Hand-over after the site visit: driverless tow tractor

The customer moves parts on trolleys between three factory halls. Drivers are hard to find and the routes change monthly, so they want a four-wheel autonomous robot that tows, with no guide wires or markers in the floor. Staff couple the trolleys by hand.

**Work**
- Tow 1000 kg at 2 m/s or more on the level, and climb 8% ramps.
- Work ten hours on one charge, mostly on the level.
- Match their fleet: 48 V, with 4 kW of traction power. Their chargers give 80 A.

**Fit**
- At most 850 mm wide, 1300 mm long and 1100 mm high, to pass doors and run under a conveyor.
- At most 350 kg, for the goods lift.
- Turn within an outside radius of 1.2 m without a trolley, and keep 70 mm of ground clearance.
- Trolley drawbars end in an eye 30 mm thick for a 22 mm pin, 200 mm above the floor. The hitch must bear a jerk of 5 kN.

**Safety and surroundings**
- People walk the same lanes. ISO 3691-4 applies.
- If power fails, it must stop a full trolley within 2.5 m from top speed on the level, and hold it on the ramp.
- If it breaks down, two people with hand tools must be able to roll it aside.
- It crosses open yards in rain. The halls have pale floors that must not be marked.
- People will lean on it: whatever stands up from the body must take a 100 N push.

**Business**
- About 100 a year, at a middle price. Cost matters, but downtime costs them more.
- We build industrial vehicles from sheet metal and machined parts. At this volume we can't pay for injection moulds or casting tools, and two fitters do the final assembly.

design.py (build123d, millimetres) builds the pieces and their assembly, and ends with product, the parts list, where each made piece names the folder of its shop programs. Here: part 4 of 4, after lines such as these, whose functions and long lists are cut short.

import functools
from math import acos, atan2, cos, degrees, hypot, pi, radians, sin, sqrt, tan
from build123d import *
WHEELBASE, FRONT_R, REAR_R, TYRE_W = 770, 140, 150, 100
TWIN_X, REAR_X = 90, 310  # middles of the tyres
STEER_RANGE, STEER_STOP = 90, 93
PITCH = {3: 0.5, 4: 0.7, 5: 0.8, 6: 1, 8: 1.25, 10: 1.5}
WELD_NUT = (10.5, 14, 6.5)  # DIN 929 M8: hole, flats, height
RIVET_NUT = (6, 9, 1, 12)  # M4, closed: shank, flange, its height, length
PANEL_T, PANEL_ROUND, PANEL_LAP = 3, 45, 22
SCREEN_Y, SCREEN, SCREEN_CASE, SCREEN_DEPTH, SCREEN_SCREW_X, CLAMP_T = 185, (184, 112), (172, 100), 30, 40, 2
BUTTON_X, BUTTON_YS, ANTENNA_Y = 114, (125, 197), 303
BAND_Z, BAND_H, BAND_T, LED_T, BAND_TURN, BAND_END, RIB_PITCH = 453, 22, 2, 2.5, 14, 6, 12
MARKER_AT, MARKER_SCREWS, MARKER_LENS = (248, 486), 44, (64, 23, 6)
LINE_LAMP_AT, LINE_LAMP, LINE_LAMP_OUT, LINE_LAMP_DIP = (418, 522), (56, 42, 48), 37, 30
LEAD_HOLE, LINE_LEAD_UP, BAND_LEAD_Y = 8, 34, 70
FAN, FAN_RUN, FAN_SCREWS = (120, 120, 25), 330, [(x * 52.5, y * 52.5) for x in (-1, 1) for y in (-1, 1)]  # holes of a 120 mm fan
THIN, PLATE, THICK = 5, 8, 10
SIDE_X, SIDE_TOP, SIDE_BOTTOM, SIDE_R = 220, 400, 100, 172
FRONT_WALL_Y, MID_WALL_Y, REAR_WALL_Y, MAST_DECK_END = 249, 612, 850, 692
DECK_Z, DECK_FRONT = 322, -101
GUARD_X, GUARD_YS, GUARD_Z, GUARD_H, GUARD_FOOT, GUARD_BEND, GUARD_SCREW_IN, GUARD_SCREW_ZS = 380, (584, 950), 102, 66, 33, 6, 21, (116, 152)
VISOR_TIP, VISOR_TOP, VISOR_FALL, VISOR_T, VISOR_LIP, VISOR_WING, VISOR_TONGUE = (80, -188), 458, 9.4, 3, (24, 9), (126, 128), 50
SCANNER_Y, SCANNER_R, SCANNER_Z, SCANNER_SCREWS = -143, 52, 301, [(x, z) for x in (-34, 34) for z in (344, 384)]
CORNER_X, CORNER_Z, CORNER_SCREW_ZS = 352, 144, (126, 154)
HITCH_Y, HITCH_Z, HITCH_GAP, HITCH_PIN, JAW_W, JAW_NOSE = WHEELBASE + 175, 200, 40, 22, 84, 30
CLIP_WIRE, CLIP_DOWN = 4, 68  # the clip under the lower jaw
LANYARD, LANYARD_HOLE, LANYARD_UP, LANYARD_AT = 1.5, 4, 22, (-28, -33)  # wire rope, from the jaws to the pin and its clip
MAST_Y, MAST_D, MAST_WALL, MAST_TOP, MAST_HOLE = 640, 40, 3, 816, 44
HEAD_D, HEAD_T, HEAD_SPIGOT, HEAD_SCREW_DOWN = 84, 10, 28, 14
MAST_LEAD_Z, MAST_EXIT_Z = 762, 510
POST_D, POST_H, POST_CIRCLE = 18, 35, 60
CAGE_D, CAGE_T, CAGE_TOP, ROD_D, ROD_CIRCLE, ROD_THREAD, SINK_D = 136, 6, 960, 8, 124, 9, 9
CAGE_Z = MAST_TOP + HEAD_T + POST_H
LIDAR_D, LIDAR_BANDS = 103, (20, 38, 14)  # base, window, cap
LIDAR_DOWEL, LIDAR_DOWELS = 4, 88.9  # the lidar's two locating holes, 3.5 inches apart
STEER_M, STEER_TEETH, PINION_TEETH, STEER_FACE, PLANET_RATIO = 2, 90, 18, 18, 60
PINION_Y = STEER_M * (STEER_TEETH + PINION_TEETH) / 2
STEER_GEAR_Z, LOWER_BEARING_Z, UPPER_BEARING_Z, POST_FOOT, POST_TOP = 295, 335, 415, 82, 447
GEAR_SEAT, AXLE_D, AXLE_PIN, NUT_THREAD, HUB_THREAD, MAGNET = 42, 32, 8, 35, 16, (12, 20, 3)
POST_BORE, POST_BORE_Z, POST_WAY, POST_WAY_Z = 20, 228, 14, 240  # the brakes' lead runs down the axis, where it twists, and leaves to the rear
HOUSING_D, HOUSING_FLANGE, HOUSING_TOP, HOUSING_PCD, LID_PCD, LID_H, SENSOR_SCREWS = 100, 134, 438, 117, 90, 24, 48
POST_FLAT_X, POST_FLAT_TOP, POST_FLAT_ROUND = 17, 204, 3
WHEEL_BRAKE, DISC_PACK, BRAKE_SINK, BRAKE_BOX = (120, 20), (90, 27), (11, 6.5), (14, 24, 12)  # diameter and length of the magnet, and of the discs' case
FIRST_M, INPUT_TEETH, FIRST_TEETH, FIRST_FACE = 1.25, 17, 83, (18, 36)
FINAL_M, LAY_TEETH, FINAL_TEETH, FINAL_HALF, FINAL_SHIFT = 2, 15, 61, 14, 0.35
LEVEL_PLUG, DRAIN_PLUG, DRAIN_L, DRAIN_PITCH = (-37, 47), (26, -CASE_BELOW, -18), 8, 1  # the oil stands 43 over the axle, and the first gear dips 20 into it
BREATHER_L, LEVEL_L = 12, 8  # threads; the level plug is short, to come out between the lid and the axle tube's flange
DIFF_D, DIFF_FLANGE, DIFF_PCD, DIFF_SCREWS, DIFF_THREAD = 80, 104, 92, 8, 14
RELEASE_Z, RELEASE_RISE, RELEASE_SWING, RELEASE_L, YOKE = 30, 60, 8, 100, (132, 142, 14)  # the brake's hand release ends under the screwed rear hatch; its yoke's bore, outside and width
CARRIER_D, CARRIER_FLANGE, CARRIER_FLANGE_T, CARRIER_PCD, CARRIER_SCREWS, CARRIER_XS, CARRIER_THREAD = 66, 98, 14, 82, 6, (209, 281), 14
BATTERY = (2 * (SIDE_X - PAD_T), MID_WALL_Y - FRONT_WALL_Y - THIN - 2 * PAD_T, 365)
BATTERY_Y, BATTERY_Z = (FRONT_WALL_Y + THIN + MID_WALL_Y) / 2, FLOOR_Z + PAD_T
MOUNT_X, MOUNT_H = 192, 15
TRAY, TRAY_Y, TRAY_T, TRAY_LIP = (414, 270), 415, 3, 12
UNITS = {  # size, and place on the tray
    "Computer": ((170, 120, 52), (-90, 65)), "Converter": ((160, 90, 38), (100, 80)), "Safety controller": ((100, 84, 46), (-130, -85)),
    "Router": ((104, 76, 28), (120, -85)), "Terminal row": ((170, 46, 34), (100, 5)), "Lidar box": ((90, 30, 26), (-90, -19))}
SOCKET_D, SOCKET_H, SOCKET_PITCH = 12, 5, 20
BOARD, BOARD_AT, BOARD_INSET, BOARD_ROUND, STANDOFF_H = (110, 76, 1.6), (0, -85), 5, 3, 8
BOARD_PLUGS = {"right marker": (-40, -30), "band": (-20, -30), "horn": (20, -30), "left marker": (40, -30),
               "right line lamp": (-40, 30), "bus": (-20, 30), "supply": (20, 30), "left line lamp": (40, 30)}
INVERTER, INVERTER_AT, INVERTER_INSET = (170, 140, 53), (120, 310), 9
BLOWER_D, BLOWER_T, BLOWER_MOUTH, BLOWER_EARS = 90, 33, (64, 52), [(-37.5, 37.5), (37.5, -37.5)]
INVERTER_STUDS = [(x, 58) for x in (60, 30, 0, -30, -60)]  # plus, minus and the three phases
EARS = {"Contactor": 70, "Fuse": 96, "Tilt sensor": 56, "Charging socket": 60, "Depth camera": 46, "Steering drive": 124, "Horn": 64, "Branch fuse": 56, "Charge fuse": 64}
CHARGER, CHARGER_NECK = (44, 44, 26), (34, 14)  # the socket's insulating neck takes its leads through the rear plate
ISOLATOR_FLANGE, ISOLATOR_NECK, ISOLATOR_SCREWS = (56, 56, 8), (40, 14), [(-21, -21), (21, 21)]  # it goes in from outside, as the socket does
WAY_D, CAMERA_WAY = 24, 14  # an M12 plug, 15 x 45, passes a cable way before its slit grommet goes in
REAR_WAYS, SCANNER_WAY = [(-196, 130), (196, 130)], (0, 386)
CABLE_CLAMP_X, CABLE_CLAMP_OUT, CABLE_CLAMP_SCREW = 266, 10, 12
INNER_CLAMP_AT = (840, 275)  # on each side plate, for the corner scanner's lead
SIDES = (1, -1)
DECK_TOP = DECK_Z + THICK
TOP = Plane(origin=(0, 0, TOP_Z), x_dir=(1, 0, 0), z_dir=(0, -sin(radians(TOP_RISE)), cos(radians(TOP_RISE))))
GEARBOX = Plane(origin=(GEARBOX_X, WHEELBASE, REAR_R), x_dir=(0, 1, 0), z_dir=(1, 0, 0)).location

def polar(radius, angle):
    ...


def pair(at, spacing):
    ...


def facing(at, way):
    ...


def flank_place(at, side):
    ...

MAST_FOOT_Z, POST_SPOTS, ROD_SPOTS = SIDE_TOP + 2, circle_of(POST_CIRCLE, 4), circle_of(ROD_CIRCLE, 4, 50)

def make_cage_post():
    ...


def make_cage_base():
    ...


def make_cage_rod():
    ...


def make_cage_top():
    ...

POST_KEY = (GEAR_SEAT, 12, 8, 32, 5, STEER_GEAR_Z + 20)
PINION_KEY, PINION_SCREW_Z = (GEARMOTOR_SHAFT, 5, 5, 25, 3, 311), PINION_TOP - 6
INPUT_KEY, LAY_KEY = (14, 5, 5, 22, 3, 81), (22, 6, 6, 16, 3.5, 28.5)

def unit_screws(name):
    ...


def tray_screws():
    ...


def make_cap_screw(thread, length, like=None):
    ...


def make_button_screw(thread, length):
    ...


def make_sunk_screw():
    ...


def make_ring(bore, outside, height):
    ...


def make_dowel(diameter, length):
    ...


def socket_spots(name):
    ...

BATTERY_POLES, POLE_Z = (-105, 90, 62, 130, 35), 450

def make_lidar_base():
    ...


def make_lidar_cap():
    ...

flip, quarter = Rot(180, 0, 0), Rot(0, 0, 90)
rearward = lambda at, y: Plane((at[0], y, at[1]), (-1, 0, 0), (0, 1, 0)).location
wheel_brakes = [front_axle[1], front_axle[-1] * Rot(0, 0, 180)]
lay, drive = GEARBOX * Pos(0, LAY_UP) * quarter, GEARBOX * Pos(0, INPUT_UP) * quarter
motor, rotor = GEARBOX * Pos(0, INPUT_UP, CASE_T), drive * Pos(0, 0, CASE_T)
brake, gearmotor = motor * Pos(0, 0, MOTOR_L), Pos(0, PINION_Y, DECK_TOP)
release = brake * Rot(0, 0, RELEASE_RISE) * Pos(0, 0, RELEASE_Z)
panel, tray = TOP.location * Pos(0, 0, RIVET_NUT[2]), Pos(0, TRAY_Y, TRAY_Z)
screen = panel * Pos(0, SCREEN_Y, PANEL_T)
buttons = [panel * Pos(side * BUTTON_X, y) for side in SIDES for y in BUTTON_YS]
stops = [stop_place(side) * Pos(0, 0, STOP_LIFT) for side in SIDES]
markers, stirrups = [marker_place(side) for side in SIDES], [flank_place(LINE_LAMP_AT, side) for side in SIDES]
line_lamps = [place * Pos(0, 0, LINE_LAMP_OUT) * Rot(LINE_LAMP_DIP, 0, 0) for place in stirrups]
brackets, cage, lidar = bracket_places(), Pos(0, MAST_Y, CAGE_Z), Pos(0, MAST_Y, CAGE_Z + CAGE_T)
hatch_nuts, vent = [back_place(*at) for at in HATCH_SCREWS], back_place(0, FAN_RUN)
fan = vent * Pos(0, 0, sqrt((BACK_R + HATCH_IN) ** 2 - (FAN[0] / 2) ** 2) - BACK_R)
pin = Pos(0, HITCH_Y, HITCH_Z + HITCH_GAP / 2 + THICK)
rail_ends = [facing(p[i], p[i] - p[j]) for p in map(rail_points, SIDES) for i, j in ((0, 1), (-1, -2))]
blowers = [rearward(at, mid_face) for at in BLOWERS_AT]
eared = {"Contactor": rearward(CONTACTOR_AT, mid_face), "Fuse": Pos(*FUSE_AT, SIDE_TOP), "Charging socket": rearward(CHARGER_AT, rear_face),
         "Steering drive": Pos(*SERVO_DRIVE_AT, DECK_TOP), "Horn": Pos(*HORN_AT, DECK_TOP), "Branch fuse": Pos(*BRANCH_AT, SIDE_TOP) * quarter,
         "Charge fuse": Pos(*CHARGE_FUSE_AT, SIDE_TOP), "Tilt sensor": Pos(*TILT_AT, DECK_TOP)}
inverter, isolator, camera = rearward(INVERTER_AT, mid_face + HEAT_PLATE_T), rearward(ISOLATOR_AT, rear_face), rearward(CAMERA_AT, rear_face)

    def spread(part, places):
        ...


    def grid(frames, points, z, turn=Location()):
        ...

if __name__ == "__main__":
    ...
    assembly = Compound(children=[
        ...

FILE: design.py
        *spread(make_button_screw(5, 12), [facing((0, MAST_Y + side * MAST_D / 2, MAST_TOP - HEAD_SCREW_DOWN), (0, side, 0)) for side in SIDES]),  # Head screw
        *spread(make_cage_post(), grid([cage], POST_SPOTS, -POST_H)),  # Cage post
        *spread(make_cap_screw(5, 50), grid([cage], POST_SPOTS, -POST_H - HEAD_T, flip)),  # Post screw
        cage * make_cage_base(),  # Cage base-1
        *spread(make_dowel(LIDAR_DOWEL, 10), grid([cage], pair((0, 0), LIDAR_DOWELS), 0)),  # Lidar dowel
        *spread(make_cage_rod(), grid([lidar], ROD_SPOTS, 0)),  # Cage rod
        *spread(make_button_screw(4, 12), grid([cage], ROD_SPOTS, 0, flip)),  # Rod screw
        Pos(0, MAST_Y, CAGE_TOP) * make_cage_top(),  # Cage top-1
        *spread(make_sunk_screw(), grid([Pos(0, MAST_Y)], ROD_SPOTS, CAGE_TOP)),  # Cage screw
        lidar * make_lidar_base(),  # Lidar base-1
        lidar * Pos(0, 0, LIDAR_BANDS[0]) * make_ring(0, LIDAR_D - 3, LIDAR_BANDS[1]),  # Lidar window-1
        lidar * Pos(0, 0, sum(LIDAR_BANDS[:2])) * make_lidar_cap(),  # Lidar cap-1
        cage * flip * make_cap_screw(6.35, 12.7, 6),  # Lidar screw-1
    ])

    # ---- Words for the product
    X, Y, Z = (1, 0, 0), (0, 1, 0), (0, 0, 1)
    back = lambda way: tuple(-v for v in way)
    way_of = lambda place: tuple(round(v, 5) for v in Plane(place).z_dir)
    spot = lambda place, *at: tuple(round(v, 2) for v in (place * Pos(*at)).position)

    def some(name, first=1, last=None):
        return [f"{name}-{k}" for k in range(first, (last or first) + 1)]

    def bearing(name, number):
        return [f"Bearing {name} inner-{number}", f"Bearing {name} outer-{number}"]

    def made(name, material, finish, **more):
        return {name: {"folder": name.lower().replace(" ", "_"), "material": material, "finish": finish, **more}}

    def bought(name, what, finish=None, grams=None, **more):
        return {name: {"bought": what, **({"finish": finish} if finish else {}), **({"grams": grams} if grams else {}), **more}}

    def standard(parts, finish=None):
        return {name: {"bought": what, **({"finish": finish} if finish else {})} for name, what in parts.items()}

    def thread(d, start, end, male=False, pitch=None):
        return {"male": male, "d": d, "pitch": pitch or PITCH[d], "from": list(start), "to": list(end)}

    def tapped(d, points, z0, z1):
        return [thread(d, (x, y, z0), (x, y, z1)) for x, y in points]

    def put(copies, way=None, travel=40):
        return {"put": [copies] if isinstance(copies, str) else copies, **({"from": list(way), "travel": travel} if way else {})}

    def put_by(copies, *moves):
        return {"put": [copies] if isinstance(copies, str) else copies, "path": [[round(v, 3) for v in move] for move in moves]}

    def group(name, *steps):
        return {"group": name, "steps": list(steps)}

    def joined(how, *pairs):
        return [[a, b, how] for a, many in pairs for b in ([many] if isinstance(many, str) else many)]

    def hinge(name, on, at, axis, **more):
        return {"name": name, "type": "hinge", "on": on, "moves": name, "at": list(at), "axis": list(axis), **more}

    def lead(place, at, way, length=12):
        """The end of a cable: where it leaves a part, and a point further out."""
        return [(place * Pos(Vector(at) + Vector(way) * s)).position for s in (0, length)]

    def socket(name, number):
        at, way = socket_spots(name)[number - 1]
        place = tray * Pos(*UNITS[name][1]) if name in UNITS else eared.get(name, inverter)
        return lead(place, Vector(at) + Vector(way) * SOCKET_H, way)

    def cable(d, colour, start, moves, end):
        """Each move runs along the axes that it names to the value given, or to the far end's own; the bends have a radius of three and a half diameters."""
        points = [Vector(p) for p in start]
        for goal in ({word[0]: word[1:] for word in move.split(",")} for move in moves.split()):
            points.append(Vector([float(goal[name] or far) if name in goal else own for name, own, far in zip("xyz", points[-1], Vector(end[-1]))]))
        points += [Vector(p) for p in end[::-1]]
        points = [p for k, p in enumerate(points) if not k or (p - points[k - 1]).length > 0.01]
        points = [p for k, p in enumerate(points) if k in (0, len(points) - 1) or (p - points[k - 1]).get_angle(points[k + 1] - p) > 0.5]
        marks = [(points[0], points[1] - points[0])]
        for before, corner, after in zip(points, points[1:], points[2:]):
            way_in, way_out = (corner - before).normalized(), (after - corner).normalized()
            setback = 3.5 * d * tan(radians(way_in.get_angle(way_out)) / 2)
            marks += [(corner - way_in * setback, way_in), (corner + way_out * setback, way_out)]
        marks = [mark for mark, next_mark in zip(marks, [*marks[1:], (points[-1], 0)]) if (mark[0] - next_mark[0]).length > 0.5] + [(points[-1], points[-1] - points[-2])]
        return {"d": d, "finish": f"{colour} rubber", "through": [["frame", [round(v, 2) for v in at], [round(v, 3) for v in way.normalized()]] for at, way in marks]}

    def steered(rope):
        """What lies under the steering gear turns with the post."""
        return {**rope, "through": [["steering" if at[2] < STEER_GEAR_Z else body, at, way] for body, at, way in rope["through"]]}

    def lanyard(body, start, moves, end):
        rope = cable(LANYARD, "black", start, moves, end)
        rope["through"][-1][0] = body
        return {**rope, "finish": "stainless steel"}

    def corner_lead(side):
        """From a corner scanner through its clamp and grommet, up behind the axle tube's foot, and through the clamp on the side plate."""
        (x, z), outside, behind = REAR_WAYS[1], GUARD_YS[1] + CABLE_CLAMP_OUT, REAR_WALL_Y - 18
        return [(side * (CORNER_X - 21), outside, z), (side * x, outside, z), (side * x, behind, z), (side * x, behind, z + 26),
                *((side * (SIDE_X - CABLE_CLAMP_OUT), INNER_CLAMP_AT[0], INNER_CLAMP_AT[1] + up) for up in (-70, 12))]

    pole = lambda n: lead(Pos(0, BATTERY_Y, POLE_Z), (BATTERY_POLES[n - 1], BATTERY[1] / 2 + 14, 0), Y)
    stud = lambda n: lead(inverter, (*INVERTER_STUDS[n - 1], INVERTER[2] + 8), Z)
    phase = lambda n: lead(motor, (14 * (n - 2), 79.25, 80), Z)
    plug = lambda name: lead(tray * Pos(*BOARD_AT, STANDOFF_H - TRAY_T), (*BOARD_PLUGS[name], BOARD[2]), Z)
    line_lead = lambda n: lead(line_lamps[n], (0, 15, -LINE_LAMP[2] / 2), back(Z))[:1] + lead(stirrups[n], (0, LINE_LEAD_UP, 8), back(Z), 20)
    isolator_lead = lambda x: lead(isolator, (x, 6, -ISOLATOR_NECK[1]), back(Z))
    brake_lead = lambda n, side: lead(wheel_brakes[n], (WHEEL_BRAKE[0] / 2 + 6, side * BRAKE_BOX[1] / 2, POST_FLAT_X + 7), (0, side, 0), 20)
    charge_lead = lambda x, y: lead(eared["Charging socket"], (x, y, -CHARGER_NECK[1]), back(Z))
    lidar_lead = [*((0, MAST_Y + reach, z) for reach, z in ((LIDAR_D / 2, CAGE_Z + 16), (86, CAGE_Z + 16), (80, MAST_LEAD_Z + 40), (50, MAST_LEAD_Z), (-4, MAST_LEAD_Z))),
                  (0, MAST_Y + 4, MAST_EXIT_Z), (0, MAST_Y - 32, MAST_EXIT_Z)]

    def wheel_copies(n):
        return [*some("Rim half", 2 * n - 1, 2 * n), *some("Wheel screw", 5 * n - 4, 5 * n), f"Hub cap-{n}"]

    def wheel_steps(n, tyre, out):
        return [group(f"wheel {n}", put(f"Rim half-{2 * n - 1}"), put(tyre, out, 110), put(f"Rim half-{2 * n}", out, 60)), put(f"@wheel {n}", out, 160),
                put(some("Wheel screw", 5 * n - 4, 5 * n), out, 70), put(f"Hub cap-{n}", out, 40)]

    def front_wheel_steps(n, out):
        return [group(f"front hub {n}", put(f"Front hub-{n}"), put(bearing("6205", n), back(out), 20), put(f"Front spacer-{n}", out, 70), put(bearing("6204", n), out, 30)),
                put([f"Wheel brake-{n}", f"Wheel brake discs-{n}"], out, 120), put(some("Brake screw", 4 * n - 3, 4 * n), out, 80),
                put(f"@front hub {n}", out, 100), put(f"Axle washer-{n}", out, 30), put(f"Hub nut-{n}", out, 30), *wheel_steps(n, f"Front tyre-{n}", out)]

    def rear_wheel_steps(n, hand, out, screw):
        return [group(f"half shaft {n}", put(f"{hand} half shaft-1"), put(bearing("6205", 2 * n + 1), out, 140), put(f"Bearing spacer-{n}", out, 130), put(f"Bearing housing-{n}", out, 140),
                      put(bearing("6205", 2 * n + 2), out, 90)),
                put(f"@half shaft {n}", out, 480), put(some(screw, 1, CARRIER_SCREWS), out, 150), put(f"Rear hub-{n}", out, 90), put(f"Hub washer-{n}", out, 50),
                put(f"Hub nut-{n + 2}", out, 50), *wheel_steps(n + 2, f"Rear tyre-{n}", out),
                group(f"guard {n}", put(f"{hand} guard-1"), put(some("Guard nut", 4 * n - 1, 4 * n), out, 20), put([f"Corner scanner-{n}", f"Cable clamp-{n}"], Y),
                      put(some("Corner screw", 2 * n - 1, 2 * n), back(Y), 20), put(f"Clamp screw-{n}", Y)),
                put_by(f"@guard {n}", (0, 0, -60), (170 * out[0], 0, 0)), put(some("Guard screw", 4 * n - 3, 4 * n - 2), back(Z)), put(some("Guard screw", 4 * n - 1, 4 * n), back(out))]

    def flank_steps(n):
        out, stop, lamp = way_of(markers[n - 1]), way_of(stops[n - 1]), way_of(line_lamps[n - 1] * Rot(0, 90, 0))
        return [put([f"Stop switch-{n}", f"Stop head-{n}"], stop, 60), put(f"Stop nut-{n}", back(stop), 50),
                put([f"Marker base-{n}", f"Marker lens-{n}"], out), put_by(some("Marker screw", 2 * n - 1, 2 * n), Vector(out) * -60, (0, 0, -400)),
                put([f"Stirrup-{n}", f"Lamp grommet-{n}"], out), put(some("Stirrup screw", 2 * n - 1, 2 * n), out, 70),
                *(put_by(some(name, 2 * n - 1, 2 * n), Vector(out) * -40, (0, 0, -420)) for name in ("Stirrup washer", "Stirrup nut")), put([f"Line lamp-{n}", f"Line lens-{n}"], out, 70),
                put(f"Pivot screw-{2 * n - 1}", lamp, 20), put(f"Pivot screw-{2 * n}", back(lamp), 20)]

    STEEL, BLACK, ALUMINIUM, GEAR_STEEL, SHAFT_STEEL = "mild steel S235", "#26282a paint", "aluminium 6061-T6", "case-hardening steel 16MnCr5", "alloy steel 42CrMo4"
    FRAME = ["Floor", "Left side plate", "Right side plate", "Front bulkhead", "Mid bulkhead", "Rear plate", "Tail shelf", "Mast deck", "Nose deck", "Nose plate",
             "Left rail", "Right rail", "Mudguard", "Arch trim", "Belly plate"]
    MOTOR = "brake motor, permanent magnet 48 V 4 kW 3000 rpm 13 Nm, hollow shaft 14, spring-applied brake 24 V 7 Nm with locking hand release and its switch, two-channel encoder"
    TWIN_BRAKE = "spring-applied multi-disc wheel brake 24 V 20 W, 45 Nm, with release cam and its switch"
    GEARMOTOR = "brushless servo 48 V 400 W 3000 rpm with encoder and planetary gearbox 60:1, square flange 80"
    DIFFERENTIAL, LIDAR = "bevel differential gearbox 300 Nm", "3D lidar, 16 beams, 24 V 8 W"
    STOP, MARKER, LINE = "emergency stop button 22 mm, two NC contacts, 24 V 2 A", "LED marker lamp 24 V 1 W", "red floor-line warning lamp 24 V 6 W"
    TOP_WAY, SIDE_PLATES, MOTOR_PARTS = tuple(TOP.z_dir), ["Left side plate-1", "Right side plate-1"], ["Motor stator-1", "Motor rotor-1", "Brake disc-1", "Brake plate-1", "Brake magnet-1", "Release lever-1", "Motor encoder-1"]
    FLOOR_NUTS, BACK_WAY = [*some("Guard nut", 1, 2), *some("Guard nut", 5, 6)], way_of(vent)
    GEARMOTOR_PARTS = ["Steering gearbox-1", "Steering output-1", "Servo stator-1", "Servo rotor-1"]

    pieces = {}
    for entry in [
        *(made(name, STEEL, BLACK) for name in [*FRAME, "Mast foot", "Mast tube", "Battery strap"]),
        *(made(name, "structural steel S355", BLACK) for name in ("Hitch plate", "Hitch jaw", "Left guard", "Right guard", "Visor")),
        *(made(name, ALUMINIUM, BLACK) for name in ("Mast head", "Cage post", "Cage base", "Cage rod", "Cage top")),
        *(made(name, ALUMINIUM, "aluminium") for name in ("Gearbox case", "Gearbox lid", "Housing lid", "Magnet holder", "Hub cap")),
        made("Heat plate", "aluminium 6063-T6", "aluminium"), made("Rear hatch", "aluminium 5052-H32", "#eceef2 paint"), made("Vent hood", "ASA", "#eceef2 plastic"),
        *(made(name, "aluminium 5052-H32", "aluminium") for name in ("Tray", "Screen clamp", "Shell bracket")),
        *(made(name, GEAR_STEEL, "steel") for name in ("Input shaft", "Layshaft", "First gear", "Final gear")),
        *(made(name, SHAFT_STEEL, "steel") for name in ("Steering gear", "Steering pinion", "Left half shaft", "Right half shaft", "Bearing spacer", "Front spacer")),
        *(made(name, SHAFT_STEEL, "blackened steel") for name in ("Steering post", "Front axle")),
        *(made(name, "steel C45", "blackened steel") for name in ("Front hub", "Rear hub", "Steering housing", "Bearing housing", "Left axle tube", "Right axle tube")),
        made("Top panel", "aluminium 5052-H32", "#17191b paint"), made("Panel gasket", "foam", "black rubber"), made("Gear cover", "ASA", "#17191b plastic"),
        made("Mast collar", "rubber EPDM", "black rubber"), made("Battery guide", "rubber EPDM", "black rubber"),
        made("Shell", "ASA", "#eceef2 plastic"), made("Light band", "acrylic", "#7d828c plastic"), made("Stirrup", "stainless steel 304", "stainless steel"),
        made("Rim half", ALUMINIUM, BLACK), made("Hitch pin", SHAFT_STEEL, "zinc steel"), made("Battery pad", "rubber EPDM", "black rubber"), made("Lamp board", "FR4", "green"),
        bought("Front tyre", "solid non-marking tyre 280 x 100 for a 4 inch split rim", "#c6c7cb rubber", material="rubber NR"),
        bought("Rear tyre", "solid non-marking tyre 4.00-4, 300 x 100", "#c6c7cb rubber", material="rubber NR"),
        *(bought(name, MOTOR, finish, grams) for name, finish, grams in (("Motor stator", "dark grey paint", 12500), ("Motor rotor", "steel", 5000), ("Brake disc", "brown plastic", 250),
                                                                         ("Brake plate", "steel", 600), ("Brake magnet", "zinc steel", 2300), ("Release lever", "zinc steel", 220), ("Motor encoder", "black plastic", 120))),
        bought("Wheel brake", TWIN_BRAKE, "black paint", 1700), bought("Wheel brake discs", TWIN_BRAKE, "blackened steel", 450),
        bought("Sensor magnet", "ring magnet 20 x 12 x 3, magnetised across", "chrome", 5),
        bought("Steering gearbox", GEARMOTOR, "blackened steel", 1900), bought("Steering output", GEARMOTOR, "steel", 700),
        bought("Servo stator", GEARMOTOR, "black paint", 1000), bought("Servo rotor", GEARMOTOR, "steel", 400),
        bought("Differential", DIFFERENTIAL, "cast iron", 1700), bought("Side gear", DIFFERENTIAL, "steel", 160),
        *(bought(name, "tapered roller bearing 30208, 40 x 80 x 19.75", "steel", grams) for name, grams in (("Taper cone", 290), ("Taper cup", 140))),
        *(bought(f"Bearing {name} {ring}", f"BEARING {name}") for name in ("6202", "6204", "6205") for ring in ("inner", "outer")),
        *(bought(f"Bearing 6007 {ring}", "ball bearing 6007, 35 x 62 x 14", "steel", grams) for ring, grams in (("inner", 55), ("outer", 100))),
        *(bought(name, f"lip seal {size}", "black rubber", material="rubber NBR") for name, size in (("Post seal", "60 x 85 x 10"), ("Shaft seal", "25 x 40 x 7"), ("Input seal", "15 x 26 x 7"))),
        *(bought(name, f"parallel key DIN 6885 A {key[1]} x {key[2]} x {key[3]}", "steel", material="steel C45")
          for name, key in (("Post key", POST_KEY), ("Pinion key", PINION_KEY), ("Input key", INPUT_KEY), ("Layshaft key", LAY_KEY))),
        bought("Hub washer", "heavy washer DIN 7349, 17 x 40 x 6", "zinc steel", material=STEEL),
        bought("Cable clamp", "screw-on clamp for a 5 mm cable", "black plastic", material="PA6"),
        bought("Hitch clip", "spring cotter clip DIN 11024, wire 4", "zinc steel", material="spring steel", flexible=True),
        bought("Panel nut", "closed rivet nut M4 for plastics", "stainless steel", 2, threads=[thread(4, (0, 0, RIVET_NUT[2]), (0, 0, 1 - RIVET_NUT[3]))]),
        bought("Guard nut", "weld nut DIN 929 M8", "blackened steel", material=STEEL, threads=[thread(8, (0, 0, -0.9), (0, 0, WELD_NUT[2]))]),
        bought("Hatch gasket", "self-adhesive foam tape 7 x 1.5", "black rubber", material="foam"),
        bought("Fan", "axial fan 120 x 25, 24 V 6 W, IP55", "black plastic", 190), bought("Blower", "radial blower 90 x 33, 24 V 7 W", "black plastic", 170),
        bought("Shell washer", "large washer ISO 7093, 6.4 x 18 x 1.6", "zinc steel", material=STEEL),
        bought("Axle pin", "spring pin ISO 8752 8 x 60", "blackened steel", material="spring steel"),
        bought("Locknut", "self-locking shaft nut M35 x 1.5", "steel", 70, threads=[thread(NUT_THREAD, (0, 0, 0), (0, 0, 9), pitch=1.5)]),
        *(bought(name, what, "brass", 16, threads=[thread(10, (0, 0, 0), (0, 0, -length), True)])
          for name, what, length in (("Breather", "gearbox breather M10", BREATHER_L), ("Oil plug", "oil plug M10 with sealing ring, thread 8 long", LEVEL_L))),
        bought("Drain plug", "taper plug DIN 906 M10 x 1", "zinc steel", 4, threads=[thread(10, (0, 0, 0), (0, 0, -DRAIN_L), True, DRAIN_PITCH)]),
        bought("Tube plug", "ribbed plug for tube 25 x 2", "black rubber", material="TPE"),
        *(bought(name, f"slit cable grommet for a hole of {hole}", "black rubber", material="rubber EPDM") for name, hole in (("Mast grommet", WAY_D), ("Plate grommet", WAY_D), ("Post grommet", POST_WAY), ("Lamp grommet", LEAD_HOLE))),
        bought("Rubber mount", "rubber mount 20 x 15, M5 stud and M5 bush", "black rubber", 16, threads=[thread(5, (0, 0, 0), (0, 0, -6), True), thread(5, (0, 0, MOUNT_H), (0, 0, MOUNT_H - 7))]),
        bought("Battery", "lithium-ion battery (NMC) 48 V 300 Ah with protection board (BMS), thermistors and touch-proof plug sockets", "#2b3f5c paint", 105000),
        *(bought(name, what, finish, grams, threads=tapped(4, unit_screws(name), 0, 8)) for name, what, finish, grams in (
            ("Computer", "fanless computer 24 V 60 W with CAN and inertial sensor", "dark grey paint", 1500), ("Converter", "DC-DC converter 48 V to 24 V 350 W", "aluminium", 700),
            ("Safety controller", "safety controller 24 V 6 W, two channels, outputs 2 A", "yellow plastic", 350), ("Router", "wireless router with Ethernet switch 24 V 8 W", "dark grey paint", 280),
            ("Terminal row", "row of pluggable fused terminals 60 V 20 A", "grey plastic", 400), ("Lidar box", "lidar interface box 24 V: joins supply and Ethernet in one lead", "black plastic", 90))),
        bought("Inverter", "traction inverter 48 V 250 A peak with CAN, safe torque off and two fan outputs", "dark grey plastic", 1900),
        bought("Contactor", "main contactor 48 V 200 A with precharge, coil 24 V", "black plastic", 550), bought("Fuse box", "fuse box 58 V with 150 A main fuse", "black plastic", 250),
        bought("Branch fuse", "covered holder with two fuses 58 V, 25 A and 15 A", "black plastic", 110), bought("Charge fuse", "covered holder with a fuse 58 V 100 A", "black plastic", 90),
        bought("Charging socket", "touch-proof charging socket 48 V 80 A with pilot contact and sprung cap", "grey plastic", 160), bought("Steering drive", "servo drive 48 V 20 A with CAN and safe torque off", "aluminium", 400),
        bought("Horn", "horn 24 V 5 W", "black plastic", 90), bought("Angle sensor", "absolute magnetic angle sensor with a through hole, two channels, 24 V", "black plastic", 50),
        bought("Isolator", "battery isolator switch 48 V 275 A", "red plastic", 200),
        bought("Tilt sensor", "safety inclinometer 24 V 2 W, gyro-compensated, two channels, PL d", "black plastic", 120),
        bought("Depth camera", "depth camera 5 V 2 W", "dark grey paint", 75, threads=tapped(4, pair((0, 0), EARS["Depth camera"]), 0, 8)),
        bought("Safety scanner", "safety laser scanner 24 V 7 W", "#2e3032 plastic", 1100,
               threads=[thread(5, (x, DECK_FRONT - SCANNER_Y, z - SCANNER_Z), (x, DECK_FRONT - SCANNER_Y - 10, z - SCANNER_Z)) for x, z in SCANNER_SCREWS]),
        bought("Corner scanner", "compact 2D laser scanner 24 V 3 W", "#2e3032 plastic", 130, threads=tapped(4, [(0, z - CORNER_Z) for z in CORNER_SCREW_ZS], 0, 8)),
        bought("Lidar base", LIDAR, "aluminium", 400, threads=[thread(6.35, (0, 0, 0), (0, 0, 8), pitch=1.27)]), bought("Lidar window", LIDAR, "#34406e plastic", 330),
        bought("Lidar cap", LIDAR, "grey paint", 100), bought("Lidar screw", "socket cap screw 1/4-20 UNC x 1/2", "stainless steel", 6, threads=[thread(6.35, (0, 0, 0), (0, 0, -12.7), True, 1.27)]),
        bought("Touchscreen", "touchscreen 7 inch 24 V 8 W", "#2b2d2f plastic", 600, threads=tapped(4, pair((0, 0), 2 * SCREEN_SCREW_X), -SCREEN_DEPTH, 8 - SCREEN_DEPTH)),
        bought("Button", "metal push button 12 mm 24 V 2 A", "stainless steel", 10, threads=[thread(12, (0, 0, 0), (0, 0, -12), True, 0.75)]),
        bought("Button nut", "panel nut M12 x 0.75", "steel", 1, threads=[thread(12, (0, 0, 0), (0, 0, 3), pitch=0.75)]),
        bought("Antenna", "dual-band stud antenna", "white plastic", 110, threads=[thread(16, (0, 0, 0), (0, 0, -16), True, 1.5)]),
        bought("Stop switch", STOP, "#f2c318 plastic", 45, threads=[thread(22, (0, 0, 0), (0, 0, -16), True, 1.5)]), bought("Stop head", STOP, "#c4231c plastic", 10),
        bought("Stop nut", "panel nut M22 x 1.5", "black plastic", 3, threads=[thread(22, (0, 0, 0), (0, 0, 6), pitch=1.5)]),
        bought("LED strip", "potted flexible LED strip 24 V 7 W", "white plastic", 45),
        bought("Marker base", MARKER, "#a8341c plastic", 18, threads=tapped(4, pair((0, 0), MARKER_SCREWS), 0, 7)), bought("Marker lens", MARKER, "#f0502c plastic", 9),
        bought("Line lamp", LINE, "#26282a paint", 180, threads=[thread(5, (side * LINE_LAMP[0] / 2, 0, 0), (side * (LINE_LAMP[0] / 2 - 8), 0, 0)) for side in SIDES]),
        bought("Line lens", LINE, "#c42a30 plastic", 8),
        standard({"Guard screw": "ISO4017 M8x20", "Hitch screw": "ISO4762 M10x20", "Wheel screw": "ISO4762 M8x25", "Housing screw": "ISO4762 M8x20", "Axle screw": "ISO4762 M8x25",
                  "Long axle screw": "ISO4762 M8x80", "Foot screw": "ISO4762 M10x25", "Brake screw": "ISO4762 M6x25",
                  "Lid screw": "ISO4762 M4x35", "Sensor screw": "ISO4762 M4x8", "Gearmotor screw": "ISO4762 M6x20", "Cover screw": "ISO4762 M4x16", "Case screw": "ISO4762 M8x70",
                  "Gearbox screw": "ISO4762 M8x30", "Gear screw": "ISO4762 M6x20", "Motor screw": "ISO4762 M8x30", "Board screw": "ISO4762 M3x6", "Inverter screw": "ISO4762 M5x40",
                  "Ear screw": "ISO4762 M5x10", "Scanner screw": "ISO4762 M5x16", "Mast screw": "ISO4762 M8x16", "Corner screw": "ISO7380 M4x10", "Strap screw": "ISO7380 M8x12",
                  "Tray screw": "ISO7380 M5x8", "Unit screw": "ISO7380 M4x10", "Isolator screw": "ISO7380 M5x16", "Camera screw": "ISO7380 M4x16", "Nose screw": "ISO7380 M6x20",
                  "Shell screw": "ISO7380 M6x16", "Screen screw": "ISO7380 M4x8", "Marker screw": "ISO7380 M4x10", "Stirrup screw": "ISO7380 M5x16", "Pivot screw": "ISO7380 M5x8",
                  "Hatch screw": "ISO7380 M4x12", "Fan screw": "ISO4762 M4x35", "Blower screw": "ISO4762 M4x10", "Hood insert": "INSERT M4x6", "Hitch handle": "ISO2338 10x90",
                  "Axle washer": "ISO7089 M16", "Strap nut": "CLINCH M5", "Lidar dowel": "ISO2338 4x10", "Stirrup washer": "ISO7089 M5", "Stirrup nut": "ISO7040 M5",
                  "Pinion screw": "ISO4026 M5x8", "Hub nut": "ISO10511 M16x1.5", "Antenna nut": "ISO4035 M16x1.5", "Stop pin": "ISO2338 10x20",
                  "Case dowel": "ISO2338 6x18", "Cover insert": "INSERT M4x6", "Bracket nut": "CLINCH M6", "Standoff": "STANDOFF M3x8"}),
        standard({"Visor screw": "ISO7380 M6x10", "Head screw": "ISO7380 M5x12", "Post screw": "ISO4762 M5x50", "Rod screw": "ISO7380 M4x12", "Cage screw": "ISO10642 M4x12",
                  "Panel screw": "ISO10642 M4x12", "Clamp screw": "ISO7380 M4x8"}, "blackened steel"),
    ]:
        pieces.update(entry)

    product = {
        "name": "Driverless tow tractor",
        "yearly": 100,
        "pieces": pieces,
        "bodies": {
            "frame": ["Floor-1"],
            "steering": ["Steering post-1", "Front axle-1", "Axle pin-1", "Steering gear-1", "Post key-1", "Stop pin-3", *some("Taper cone", 1, 2), "Locknut-1", "Magnet holder-1", "Sensor magnet-1",
                         *some("Bearing 6205 inner", 1, 2), *some("Bearing 6204 inner", 1, 2), *some("Front spacer", 1, 2), *some("Axle washer", 1, 2), *some("Hub nut", 1, 2),
                         *some("Wheel brake", 1, 2), *some("Brake screw", 1, 8), "Post grommet-1"],
            "pinion": ["Steering output-1", "Steering pinion-1", "Pinion key-1", "Pinion screw-1"],
            "servo": ["Servo rotor-1"],
            **{f"{hand} twin wheel": [f"Front tyre-{n}", f"Front hub-{n}", f"Bearing 6205 outer-{n}", f"Bearing 6204 outer-{n}", f"Wheel brake discs-{n}", *wheel_copies(n)] for n, hand in ((1, "left"), (2, "right"))},
            **{f"{hand} wheel": [f"Rear tyre-{n}", f"Rear hub-{n}", f"Hub washer-{n}", f"Hub nut-{n + 2}", f"{hand.title()} half shaft-1", f"Side gear-{n}", f"Bearing spacer-{n}",
                                 *some("Bearing 6205 inner", 2 * n + 1, 2 * n + 2), *wheel_copies(n + 2)] for n, hand in ((1, "left"), (2, "right"))},
            "differential": ["Differential-1", "Final gear-1", *some("Gear screw", 1, DIFF_SCREWS), *some("Bearing 6007 inner", 1, 2)],
            "layshaft": ["Layshaft-1", "First gear-1", "Layshaft key-1", *some("Bearing 6204 inner", 3, 4)],
            "rotor": ["Input shaft-1", "Input key-1", "Motor rotor-1", "Brake disc-1", *some("Bearing 6202 inner", 1, 2)],
            "brake release": ["Release lever-1"], "hitch pin": ["Hitch pin-1", "Hitch handle-1"], "hitch clip": ["Hitch clip-1"]},
        # Screws in metal that have no locking nut get medium threadlocker. The gearbox's halves meet on liquid gasket, which is not drawn
        "joins": [
            # MIG fillet welds in a jig. The belly plate is welded to the side plates from below, so its top stays clear for the axle's feet
            *joined("weld", ("Floor-1", [*SIDE_PLATES, "Front bulkhead-1", "Mid bulkhead-1", "Left rail-1", "Right rail-1"]),
                    *((name, SIDE_PLATES) for name in ("Front bulkhead-1", "Mid bulkhead-1", "Rear plate-1", "Mast deck-1", "Tail shelf-1", "Nose deck-1")),
                    ("Nose deck-1", ["Front bulkhead-1", "Nose plate-1", "Left rail-1", "Right rail-1"]), ("Mast deck-1", "Mid bulkhead-1"),
                    ("Tail shelf-1", "Rear plate-1"), *((f"Mudguard-{n}", [SIDE_PLATES[n - 1], f"Arch trim-{n}"]) for n in (1, 2)), ("Hitch plate-1", some("Hitch jaw", 1, 2)), ("Mast foot-1", "Mast tube-1"),
                    ("Belly plate-1", [*SIDE_PLATES, "Rear plate-1"]), ("Floor-1", FLOOR_NUTS), ("Left guard-1", some("Guard nut", 3, 4)), ("Right guard-1", some("Guard nut", 7, 8))),
            # Seats with interference, and clinched hardware
            *joined("press", ("Left rail-1", some("Tube plug", 1, 2)), ("Right rail-1", some("Tube plug", 3, 4)), ("Tray-1", some("Standoff", 1, 4)), ("Cage base-1", some("Lidar dowel", 1, 2)),
                    *((f"Front hub-{n}", [f"Bearing 6205 outer-{n}", f"Bearing 6204 outer-{n}", f"Hub cap-{n}"]) for n in (1, 2)), *((f"Rear hub-{n}", f"Hub cap-{n + 2}") for n in (1, 2)),
                    ("Left half shaft-1", some("Bearing 6205 inner", 3, 4)), ("Right half shaft-1", some("Bearing 6205 inner", 5, 6)), ("Hitch pin-1", "Hitch handle-1"),
                    *((tyre, some("Rim half", 2 * n - 1, 2 * n)) for n, tyre in enumerate([*some("Front tyre", 1, 2), *some("Rear tyre", 1, 2)], 1)),
                    ("Steering housing-1", some("Taper cup", 1, 2)), ("Nose deck-1", some("Stop pin", 1, 2)), ("Steering gear-1", "Stop pin-3"), ("Layshaft-1", "First gear-1"),
                    ("Differential-1", some("Bearing 6007 inner", 1, 2)), ("Layshaft-1", some("Bearing 6204 inner", 3, 4)), ("Input shaft-1", some("Bearing 6202 inner", 1, 2)),
                    ("Gearbox case-1", some("Case dowel", 1, 2)),
                    *((f"Shell bracket-{n}", f"Bracket nut-{n}") for n in range(1, 9)), *((f"Battery strap-{n}", some("Strap nut", 2 * n - 1, 2 * n)) for n in (1, 2))),
            # The lip seals and the spring pin are sold oversize, and drawn as fitted
            *joined("press", ("Steering housing-1", "Post seal-1"), ("Gearbox case-1", ["Shaft seal-1", "Input seal-1"]), ("Gearbox lid-1", "Shaft seal-2"), ("Axle pin-1", ["Steering post-1", "Front axle-1"])),
            # The grommets really catch with a lip behind their wall, and the inserts are melted in
            *joined("press", ("Mast tube-1", some("Mast grommet", 1, 2)), ("Shell-1", some("Lamp grommet", 1, 2)), ("Rear plate-1", some("Plate grommet", 1, 2)), ("Gear cover-1", some("Cover insert", 1, 4)),
                    ("Vent hood-1", some("Hood insert", 1, 4)), ("Steering post-1", "Post grommet-1")),
            *joined("crimp", ("Shell-1", some("Panel nut", 1, 16))),
            # Methacrylate adhesive for the brackets and the band, contact adhesive for rubber and foam, retaining compound for the magnet and its holder
            *joined("glue", ("Shell-1", [*some("Shell bracket", 1, 8), "Panel gasket-1", "Hatch gasket-1", "LED strip-1", "Mast collar-1"]), ("Rear hatch-1", "Mast collar-2"), ("LED strip-1", "Light band-1"),
                    ("Magnet holder-1", ["Steering post-1", "Sensor magnet-1"]), ("Floor-1", some("Battery pad", 1, 2)), *((f"Battery strap-{n}", f"Battery pad-{n + 2}") for n in (1, 2)),
                    *((name, f"Battery guide-{n}") for n, name in enumerate([*SIDE_PLATES, "Front bulkhead-1", "Mid bulkhead-1"], 1)))],
        "joints": [
            # The steering's range is the controller's; its stop pins meet 3 degrees further out. It gives traction up to 80 degrees; the rest serves to swing the tractor by hand
            hinge("steering", "frame", (0, 0, LOWER_BEARING_Z), Z, range=[-STEER_RANGE, STEER_RANGE]),
            hinge("pinion", "frame", (0, PINION_Y, DECK_TOP), Z), hinge("servo", "frame", spot(gearmotor, 0, 0, 140), Z),
            *(hinge(f"{hand} twin wheel", "steering", (side * TWIN_X, 0, FRONT_R), X) for side, hand in zip(SIDES, ("left", "right"))),
            *(hinge(f"{hand} wheel", "frame", (side * REAR_X, WHEELBASE, REAR_R), X) for side, hand in zip(SIDES, ("left", "right"))),
            hinge("differential", "frame", spot(GEARBOX, 0, 0, 0), X), hinge("layshaft", "frame", spot(lay, 0, 0, 0), X), hinge("rotor", "frame", spot(drive, 0, 0, 0), X),
            hinge("brake release", "frame", spot(release, 0, 0, 0), way_of(release * Rot(90, 0, 0)), range=[0, RELEASE_SWING], holds_by=["Release lever-1", "Brake magnet-1"]),
            {"name": "hitch pin", "type": "slide", "on": "frame", "moves": "hitch pin", "at": [0, HITCH_Y, HITCH_Z], "axis": list(Z), "range": [0, 90], "comes_out": True, "after": {"hitch clip": 75},
             "holds_by": "hand"},
            {"name": "hitch clip", "type": "slide", "on": "hitch pin", "moves": "hitch clip", "at": [0, HITCH_Y, HITCH_Z + HITCH_GAP / 2 + THICK - CLIP_DOWN], "axis": list(back(X)),
             "range": [0, 75], "comes_out": True, "holds_by": ["Hitch clip-1", "Hitch pin-1"]}],
        "bends": [["Hitch clip-1", "Hitch pin-1"]],
        "couples": [
            {"follows": "pinion", "drive": "steering", "ratio": -STEER_TEETH / PINION_TEETH, "between": ["Steering pinion-1", "Steering gear-1"]},
            {"follows": "servo", "drive": "pinion", "ratio": PLANET_RATIO, "between": ["Servo rotor-1", "Steering output-1"], "unit": True},
            # True when it runs straight; in a bend the differential lets the wheels differ, and turns at their mean
            *({"follows": f"{hand} wheel", "drive": "differential", "ratio": 1, "between": [f"Side gear-{n}", "Differential-1"], "unit": True} for n, hand in ((1, "left"), (2, "right"))),
            {"follows": "layshaft", "drive": "differential", "ratio": -FINAL_TEETH / LAY_TEETH, "between": ["Layshaft-1", "Final gear-1"]},
            {"follows": "rotor", "drive": "layshaft", "ratio": -FIRST_TEETH / INPUT_TEETH, "between": ["Input shaft-1", "First gear-1"]}],
        # Steering: 1.27 Nm x 300 would give 320 Nm; the drive's current limit holds it to what the stop pins and gears bear.
        # Traction: 13 Nm x 19.85 x 0.94; 1330 kg on 8% with 2% rolling loss ask 195 Nm, or 1300 N, and the rear tyres then grip 1470 N. The motor could give 2.36 m/s; the safety controller caps it at 800 degrees a second, or 2.1 m/s.
        # Brakes: all four wheels have spring brakes, so the whole 330 kg give grip. The motor's 7 Nm x 19.85 are 930 N at the rear tyres, and the twin wheels' 2 x 45 Nm are 640 N.
        # With the trolley pushing, each axle grips 970 N at a friction of 0.6, so no wheel locks. The slope of 8% pulls 1040 N: the train is held with 1570 N facing down
        # and 1390 N facing up, without any rolling loss, and down to a friction of 0.33. With 1% loss it stops in 1.7 m from 2.1 m/s on the level,
        # and in 0.65 m from 0.8 m/s down 8% (1.1 m at a friction of 0.4). The safety controller holds it to that speed wherever its tilt sensor reads over 2%.
        "drives": [
            {"joint": "steering", "by": ["Servo stator-1", "Servo rotor-1"], "rated": 100, "peak": 150, "speed": 60},
            {"joint": "differential", "by": ["Motor stator-1", "Motor rotor-1"], "rated": 240, "peak": 300, "speed": 800, "brake": True}],
        "rolls": {"along": [0, -1, 0], "wheels": [["left twin wheel", "Front tyre-1"], ["right twin wheel", "Front tyre-2"], ["left wheel", "Rear tyre-1"], ["right wheel", "Rear tyre-2"]],
                  "driven_by": "left wheel"},
        "carries": [{"on": ["Hitch pin-1"], "newtons": 1000, "way": list(Y)}],
        # Rails. 48 V, 150 A: battery, main fuse, isolator, contactor, inverter, and back to the battery's minus, in 35 mm2.
        # 48 V, 20 A, behind the contactor: 25 A fuse, terminal row, steering drive. 48 V, 8 A, before it: 15 A fuse, terminal row, converter. Both in 4 mm2.
        # Charging, 48 V, 80 A, in 25 mm2: socket, 100 A fuse, isolator, main fuse, battery, and back to the socket. Its pilot enters the safety controller, which then keeps the contactor open.
        # 24 V, 14 A: converter, terminal row, and from its fused ways the computer, safety controller, router, lidar box, hatch fan and lamp board.
        # The lidar box gives the lidar its supply and passes its Ethernet to the router. The inverter runs the two blowers under its heat plate.
        # Traction motor: inverter; its encoder has one channel to the inverter and one to the safety controller. Steering servo and encoder: steering drive.
        # The safety controller feeds and reads the stop buttons, push buttons, three scanners, the angle and tilt sensors and the three brakes' release switches. At a stop it lets the twin wheels'
        # brakes close while the motor brakes within the tyres' grip and the steering holds; then it lets the motor's brake close, cuts the torque of both drives and opens the contactor.
        # The lamp board switches the band, the lamps and the horn. Thin cables carry both poles.
        # Cables are drawn without their plugs, lugs and ties; the leads of the top panel have slack to lay it aside
        "cables": [
            cable(10, "red", pole(1), "y722 x", lead(eared["Fuse"], (-20, 20, 50), Y)),  # battery to main fuse, in a loop that lets the pack move on its pads
            cable(10, "orange", stud(3), "y", phase(1)),  # phase U
            cable(10, "orange", stud(4), "y", phase(2)),  # phase V
            cable(10, "orange", stud(5), "y", phase(3)),  # phase W
            cable(10, "black", pole(2), "y740 z", stud(2)),  # battery minus
            cable(10, "red", lead(eared["Contactor"], (-15, 18, 62), Z), "y739 x", stud(1)),  # contactor to inverter
            cable(10, "red", lead(eared["Fuse"], (20, 20, 20), Y), "y730 x,y806,z375 z", isolator_lead(-11)),  # fuse to isolator
            cable(10, "red", isolator_lead(11), "y810 z290 y725 z x", lead(eared["Contactor"], (15, 18, 62), Z)),  # isolator to contactor
            cable(9, "red", charge_lead(8, 4), "y828 x196,y795,z235 y748,z290 z x,y705", lead(eared["Charge fuse"], (14, 16, 24), Y)),  # charging socket to its fuse
            cable(9, "red", lead(eared["Charge fuse"], (-14, 16, 24), Y), "y718 x50 x-20,y745,z390 x-185 y,z", lead(eared["Contactor"], (27, 0, 43), X)),  # and on to the isolator's side of the contactor
            cable(9, "black", charge_lead(-8, 4), "y826 x209,y805,z220 y790,z230 y706,z300 z x", pole(4)),  # charging, minus
            cable(8, "black", socket("Terminal row", 7), "z590 x210 z y580 x", socket("Converter", 1)),  # 48 V to the converter, 24 V back
            cable(7, "red", lead(eared["Contactor"], (-27, 22, 43), back(X)), "x y712 z", lead(eared["Branch fuse"], (20, -13, 25), X)),  # two cores, from both sides of the contactor
            cable(7, "red", lead(eared["Branch fuse"], (0, 0, 52), Z), "z530 y550 x z580 y", socket("Terminal row", 2)),  # the same, fused
            cable(7, "black", pole(5), "y650 z500 y570 x z580 y", socket("Terminal row", 8)),  # minus
            cable(7, "black", socket("Terminal row", 6), "z580 x y", socket("Steering drive", 5)),  # 48 V, switched
            cable(7, "orange", socket("Steering drive", 3), "z410 x-50 z x", lead(gearmotor, (0, 42, 175), Y)),  # steering motor
            cable(5, "green", socket("Steering drive", 2), "z400 y240 z", lead(gearmotor, (0, 40, 202), Y)),  # its encoder
            cable(5, "black", socket("Terminal row", 3), "z570 y580 z490 x z", socket("Computer", 8)),  # 24 V
            cable(5, "black", socket("Terminal row", 1), "z570 x z610 y", socket("Safety controller", 20)),  # 24 V
            cable(5, "black", socket("Terminal row", 5), "z570 y260 x z", socket("Router", 5)),  # 24 V
            cable(5, "black", socket("Terminal row", 4), "z570 y x", plug("supply")),  # 24 V

            cable(3, "black", socket("Terminal row", 10), "z570 y530 x-90 y610 z y", lead(fan, (-FAN[0] / 2, -40, -FAN[2] / 2), back(X))),  # 24 V
            cable(4, "yellow", socket("Safety controller", 15), "z x70 y400 x", lead(stops[0], (11, 0, -30), X)),  # stop button
            cable(4, "yellow", socket("Safety controller", 12), "z y370 x", lead(stops[1], (-11, 0, -30), back(X))),  # stop button
            cable(5, "black", lidar_lead, "y560 z590 y x", socket("Lidar box", 3)),  # Ethernet and 24 V
            cable(5, "black", socket("Terminal row", 9), "z570 y470 x y", socket("Lidar box", 2)),  # 24 V
            cable(5, "blue", socket("Lidar box", 1), "z570 x-160 y330 x90 y260 z x", socket("Router", 4)),  # Ethernet
            cable(5, "blue", socket("Computer", 7), "y570 z580 y350 x30 z y260 x", socket("Router", 1)),  # Ethernet
            cable(5, "blue", socket("Safety controller", 5), "z590 y260 x z", socket("Router", 2)),  # Ethernet
            cable(4, "black", lead(panel, (0, ANTENNA_Y, PANEL_T - 16), back(Z)), "z590 y270 x z", socket("Router", 3)),  # antenna
            cable(5, "violet", socket("Computer", 6), "y600 x y640 z", pole(3)),  # CAN
            cable(5, "violet", socket("Computer", 5), "y650 z460 y720 z370 x40 y z210 x", socket("Inverter", 2)),  # CAN
            cable(5, "violet", socket("Computer", 1), "y570 z580 x-50 y x", socket("Steering drive", 4)),  # CAN
            cable(4, "violet", socket("Computer", 3), "y580 z580 x y", plug("bus")),  # RS-485
            cable(5, "black", socket("Computer", 2), "y570 x-190 y280 x-110 z y", lead(screen, (-SCREEN_CASE[0] / 2, 20, -18), back(X))),  # touchscreen
            cable(4, "black", socket("Computer", 4), "y640 z480 y730 z400 y810 x120 z350 y840 z x", lead(camera, (0, 0, 0), back(Z))),  # depth camera
            cable(5, "green", socket("Inverter", 4), "z212 y x", lead(brake, (0, -24, 56), back(Y))),  # motor encoder, first channel
            cable(4, "green", socket("Safety controller", 19), "z590 y580 x100 z490 y710 z340 x z", lead(brake, (-24, 0, 56), back(X))),  # motor encoder, second channel
            cable(4, "yellow", socket("Safety controller", 18), "z580 y560 z500 y680 x200 z420 y z", lead(brake, (0, 44, 50), Z)),  # brake coil, and the hand release's switch
            cable(4, "yellow", socket("Safety controller", 17), "z580 y560 z490 x y720 z370 y690 z300 y", lead(eared["Contactor"], (0, -30, 43), back(Y))),  # contactor coil
            cable(4, "yellow", socket("Safety controller", 11), "z610 x110 y560 z490 y700 z390 y805 x130,y845,z340 z220 y830,z x", charge_lead(0, -9)),  # charging pilot
            cable(4, "yellow", socket("Safety controller", 14), "z600 x200 z520 y650 z410 y720 z210 x y", socket("Inverter", 3)),  # safe torque off
            cable(4, "yellow", socket("Safety controller", 4), "z590 x-60 z530 y z400 x", socket("Steering drive", 1)),  # safe torque off
            cable(4, "green", socket("Safety controller", 3), "z580 y270 x-60 y z x", lead(Pos(0, 0, HOUSING_TOP + LID_H), (-19, 0, 11), back(X))),  # steering angle
            cable(5, "green", socket("Safety controller", 1), "z580 y240 z430 x y", socket("Tilt sensor", 1)),  # slope, two channels
            steered(cable(5, "black", socket("Safety controller", 6), "z590 y225 x-90 z530 y50 x0 y0", [*brake_lead(0, 1), (0, 66, POST_WAY_Z), (0, 0, POST_WAY_Z), (0, 0, 520)])),  # twin wheels' brakes, and their switches
            steered(cable(5, "black", brake_lead(0, -1), "", brake_lead(1, 1))),  # and on from the left one to the right one
            cable(5, "yellow", socket("Safety controller", 2), "z600 y140 y100,z585 x-40 z490 y-60 x z", lead(rearward(SCANNER_WAY, DECK_FRONT), (0, 0, 0), Z)),  # front scanner
            cable(5, "black", socket("Safety controller", 13), "z590 y580 z510 y670 x120 z445 y740 x z310 y", corner_lead(1)),  # corner scanner
            cable(5, "black", socket("Safety controller", 16), "z600 y560 z490 x-205 y650 z440 y720 x,z310 y", corner_lead(-1)),  # corner scanner
            cable(3, "grey", socket("Safety controller", 10), "z600 x-40 z570 y x", lead(buttons[0], (0, 0, PANEL_T - 20), back(Z))),  # start
            cable(3, "grey", socket("Safety controller", 9), "z630 x z580 y", lead(buttons[1], (0, 0, PANEL_T - 20), back(Z))),  # mode
            cable(3, "grey", socket("Safety controller", 7), "z610 y170 x z570 y", lead(buttons[2], (0, 0, PANEL_T - 20), back(Z))),  # reset
            cable(3, "grey", socket("Safety controller", 8), "z610 x-160 y z580 x", lead(buttons[3], (0, 0, PANEL_T - 20), back(Z))),  # hold
            cable(3, "black", lead(blowers[0], (0, 34, BLOWER_T), Z), "y", socket("Inverter", 5)),  # blower
            cable(3, "black", lead(blowers[1], (12, 34, BLOWER_T), Z), "y", socket("Inverter", 1)),  # blower
            cable(4, "black", plug("horn"), "z540 y240 z390 x y", lead(eared["Horn"], (0, 0, 34), Z)),  # horn
            cable(3, "black", plug("band"), "z560 x-50 y z", lead(flank_place((BAND_LEAD_Y, BAND_Z + BAND_H / 2), -1), (0, 0, 0), back(Z))),  # light band
            cable(3, "black", plug("left marker"), "z540 y x140 z", lead(markers[0], (0, 0, 0), back(Z))),
            cable(3, "black", plug("right marker"), "z540 y z", lead(markers[1], (0, 0, 0), back(Z))),
            cable(3, "black", plug("left line lamp"), "z y", line_lead(0)),
            cable(3, "black", plug("right line lamp"), "z y390 x-180 y", line_lead(1)),
            lanyard("hitch pin", lead(pin, (*LANYARD_AT, 0), Z), "x-130 y z", lead(pin, (-HITCH_PIN / 2, 0, LANYARD_UP), back(X))),
            lanyard("hitch clip", lead(pin, (*LANYARD_AT, -HITCH_GAP - 2 * THICK), back(Z)), "z110 x-130 y z", lead(pin, (-45, 9, -CLIP_DOWN), back(X)))],
        "order": [
            put("Floor-1"), put(["Front bulkhead-1", "Mid bulkhead-1"], Z), put(SIDE_PLATES[0], X, 200), put(SIDE_PLATES[1], back(X), 200), put("Rear plate-1", Y, 120),
            put("Belly plate-1", back(Z)), put(FLOOR_NUTS, Z, 20),
            put(["Mast deck-1", "Tail shelf-1"], Z, 160), put("Nose deck-1", back(Y), 260), put("Nose plate-1", Z, 80),
            put(["Left rail-1", "Mudguard-1"], X, 240), put(["Right rail-1", "Mudguard-2"], back(X), 240), put("Arch trim-1", X), put("Arch trim-2", back(X)),
            *(put(f"Tube plug-{n}", way_of(end), 20) for n, end in enumerate(rail_ends, 1)), put(some("Stop pin", 1, 2), back(Z)),
            put_by(some("Blower", 1, 2), (0, 90, 0), (0, 0, 300)), put_by(some("Blower screw", 1, 4), (0, 90, 0), (0, 0, 300)),
            put_by("Heat plate-1", (0, 90, 0), (0, 0, 200)), put_by("Inverter-1", (0, 80, 0), (0, 0, 200)), put(some("Inverter screw", 1, 4), Y, 90),
            put_by("Contactor-1", (0, 90, 0), (0, 0, 200)), put(some("Ear screw", 1, 2), Y, 70),
            put(["Fuse box-1", "Branch fuse-1", "Charge fuse-1"], Z), put([*some("Ear screw", 3, 4), *some("Ear screw", 11, 14)], Z, 70),
            put(["Charging socket-1", "Depth camera-1", *some("Plate grommet", 1, 2)], Y, 120), put(some("Ear screw", 5, 6), Y), put(some("Camera screw", 1, 2), back(Y), 20),
            put("Isolator-1", Y, 120), put(some("Isolator screw", 1, 2), Y, 100),
            *(step for n, way in ((3, back(X)), (4, X)) for step in (put(f"Cable clamp-{n}", way), put(f"Clamp screw-{n}", way))),
            group("case", put("Gearbox case-1"), put(["Shaft seal-1", "Input seal-1"], back(X), 70), put(some("Case dowel", 1, 2), back(X), 20), put("Breather-1", Z, 20)),
            group("lid", put("Gearbox lid-1"), put("Shaft seal-2", X, 80), put("Oil plug-1", back(X), 20), put("Drain plug-1", back(Z), 20)),
            group("input shaft", put("Input shaft-1"), put(bearing("6202", 1), X, 70), put(bearing("6202", 2), back(X), 20)),
            group("layshaft", put("Layshaft-1"), put("Layshaft key-1", Z, 20), put("First gear-1", X), put(bearing("6204", 3), X, 20), put(bearing("6204", 4), back(X), 20)),
            group("differential", put(["Differential-1", *some("Side gear", 1, 2)]), put("Final gear-1", X, 80), put(some("Gear screw", 1, DIFF_SCREWS), back(X), 60),
                  put(bearing("6007", 1), X, 20), put(bearing("6007", 2), back(X), 20)),
            group("gear set", put("@differential"), put("@layshaft", Z), put("@input shaft", Z)),
            group("transaxle", put("@case"), put("@gear set", back(X), 110), put("@lid", back(X), 80),
                  put(some("Case screw", 1, 6), back(X), 100), put("Left axle tube-1", X, 20), put(some("Gearbox screw", 1, 4), X, 270),
                  put("Input key-1", Z, 90), put(MOTOR_PARTS, X, 50), put(some("Motor screw", 1, 4), X, 240)),
            put_by("@transaxle", (0, 0, 25), (0, 6, 0), (0, 0, 380)), put("Right axle tube-1", back(X), 200),
            *rear_wheel_steps(1, "Left", X, "Axle screw"), *rear_wheel_steps(2, "Right", back(X), "Long axle screw"), put(some("Foot screw", 1, 4), back(Z)),
            group("hitch", put("Hitch plate-1"), put(some("Hitch jaw", 1, 2), Y)), put("@hitch", Y, 60), put(some("Hitch screw", 1, 4), Y, 130),
            put("Safety scanner-1", back(Y)), put(some("Scanner screw", 1, 4), Y, 20),
            group("gearmotor", put(GEARMOTOR_PARTS), put("Pinion key-1", X), put("Steering pinion-1", back(Z)), put("Pinion screw-1", Y)),
            put("@gearmotor", Z, 120), put(some("Gearmotor screw", 1, 4), Z, 220),
            group("steering head", put("Steering housing-1"), put(["Taper cup-1", "Taper cone-1"], back(Z)), put("Post seal-1", back(Z), 20), put(["Taper cup-2", "Taper cone-2"], Z)),
            put("@steering head", Z, 130), put(some("Housing screw", 1, 6), Z, 120),
            group("gear cover", put("Gear cover-1"), put(some("Cover insert", 1, 4), Z, 20)), group("steering gear", put("Steering gear-1"), put("Stop pin-3", Z)),
            group("nose wheels", put("Steering post-1"), put("Front axle-1", X, 170), put(["Axle pin-1", "Post grommet-1"], Y, 70), put("@gear cover", Z, 170), put("Post key-1", Y, 15), put("@steering gear", Z, 160),
                  put("Magnet holder-1", Z, 10), put("Sensor magnet-1", Z, 10), *front_wheel_steps(1, X), *front_wheel_steps(2, back(X))),
            put("@nose wheels", back(Z), 360), put("Locknut-1", Z), put(some("Cover screw", 1, 4), Z, 130), put("Housing lid-1", Z), put(some("Lid screw", 1, 3), Z, 50),
            put("Angle sensor-1", Z), put(some("Sensor screw", 1, 2), Z), put(["Steering drive-1", "Horn-1", "Tilt sensor-1"], Z, 120), put([*some("Ear screw", 7, 10), *some("Ear screw", 15, 16)], Z, 120),
            group("mast", put("Mast foot-1"), put("Mast tube-1", Z), put("Mast grommet-2", back(Y), 20)), put("@mast", Z, 170), put(some("Mast screw", 1, 4), Z, 60),
            put([*some("Battery pad", 1, 2), *some("Battery guide", 1, 4)], Z, 300), put("Battery-1", Z, 360),
            *(step for n in (1, 2) for step in (group(f"strap {n}", put(f"Battery strap-{n}"), put([f"Battery pad-{n + 2}", *some("Strap nut", 2 * n - 1, 2 * n)], back(Z), 140)), put(f"@strap {n}", Z, 140))),
            put(some("Strap screw", 1, 2), X), put(some("Strap screw", 3, 4), back(X)), put(some("Rubber mount", 1, 4), Z),
            group("tray", put("Tray-1"), put(some("Standoff", 1, 4), back(Z), 30), put([f"{name}-1" for name in UNITS], Z), put(some("Unit screw", 1, len(tray_screws())), back(Z), 30),
                  put("Lamp board-1", Z, 60), put(some("Board screw", 1, 4), Z, 60)),
            put("@tray", Z, 60), put(some("Tray screw", 1, 4), Z, 60),
            group("lidar", put("Cage base-1"), put(some("Lidar dowel", 1, 2), Z, 20), put(["Lidar base-1", "Lidar window-1", "Lidar cap-1"], Z), put("Lidar screw-1", back(Z), 20), put(some("Cage rod", 1, 4), Z, 90),
                  put(some("Rod screw", 1, 4), back(Z), 20), put("Cage top-1", Z), put(some("Cage screw", 1, 4), Z, 20), put(some("Cage post", 1, 4), back(Z)), put("Mast head-1", back(Z)),
                  put(some("Post screw", 1, 4), back(Z), 80)),
            put("@lidar", Z), put("Head screw-1", Y), put("Head screw-2", back(Y)), put("Mast grommet-1", Y, 20),
            group("console", put("Top panel-1"), put("Touchscreen-1", TOP_WAY), put("Screen clamp-1", back(TOP_WAY)), put(some("Screen screw", 1, 2), back(TOP_WAY), 20),
                  put([*some("Button", 1, 4), "Antenna-1"], TOP_WAY), put([*some("Button nut", 1, 4), "Antenna nut-1"], back(TOP_WAY))),
            *(group(f"bracket {n}", put(f"Shell bracket-{n}"), put(f"Bracket nut-{n}", Z, 80)) for n in range(1, 9)),
            group("body", put("Shell-1"), *(put(f"@bracket {n}", back(Z), 260) for n in range(1, 9)), put(["Panel gasket-1", *some("Panel nut", 1, 8)], TOP_WAY), *flank_steps(1), *flank_steps(2),
                  put("LED strip-1", back(Y), 220), put("Light band-1", back(Y), 220), put(["Hatch gasket-1", "Mast collar-1"], BACK_WAY),
                  *(put(f"Panel nut-{n}", way_of(place), 20) for n, place in enumerate(hatch_nuts, 9))),
            put_by("@body", (0, 0, 190), (0, -38, 0), (0, 0, 45), (0, -57, 0), (0, 0, 640)), put(some("Shell washer", 1, 8), back(Z), 30), put([*some("Nose screw", 1, 2), *some("Shell screw", 1, 6)], back(Z), 30),
            put("@console", TOP_WAY, 60), put(some("Panel screw", 1, 8), TOP_WAY),
            put("Visor-1", (0, *polar(1, 180 - VISOR_FALL)), 140), put(some("Visor screw", 1, 2), back(Y), 100),
            group("hood", put("Vent hood-1"), put(some("Hood insert", 1, 4), back(BACK_WAY), 20)),
            group("hatch", put("Rear hatch-1"), put("@hood", BACK_WAY), put("Mast collar-2", BACK_WAY), put("Fan-1", back(BACK_WAY)), put(some("Fan screw", 1, 4), back(BACK_WAY), 50)),
            put("@hatch", BACK_WAY, 80), *(put(f"Hatch screw-{n}", way_of(place), 20) for n, place in enumerate(hatch_nuts, 1)),
            group("hitch pin", put("Hitch pin-1"), put("Hitch handle-1", X, 70)), put("@hitch pin", Z, 100), put("Hitch clip-1", back(X), 75)],
        "show": [{"light": True, "seconds": 0.3}, {"move": {"differential": 240}, "seconds": 1.8},
                 {"move": {"steering": 70}, "seconds": 1}, {"move": {"steering": -70}, "seconds": 1.4}, {"move": {"steering": 0}, "seconds": 0.8}, {"move": {"differential": 0}, "seconds": 1.5}],
        "spec": {"size": [760, 1170, 960], "grams": 300000, "volts": 48, "watts": 4000, "loads": [{"on": "Hitch pin-1", "newtons": 5000, "way": list(Y), "at": [0, HITCH_Y, HITCH_Z]}]},
    }
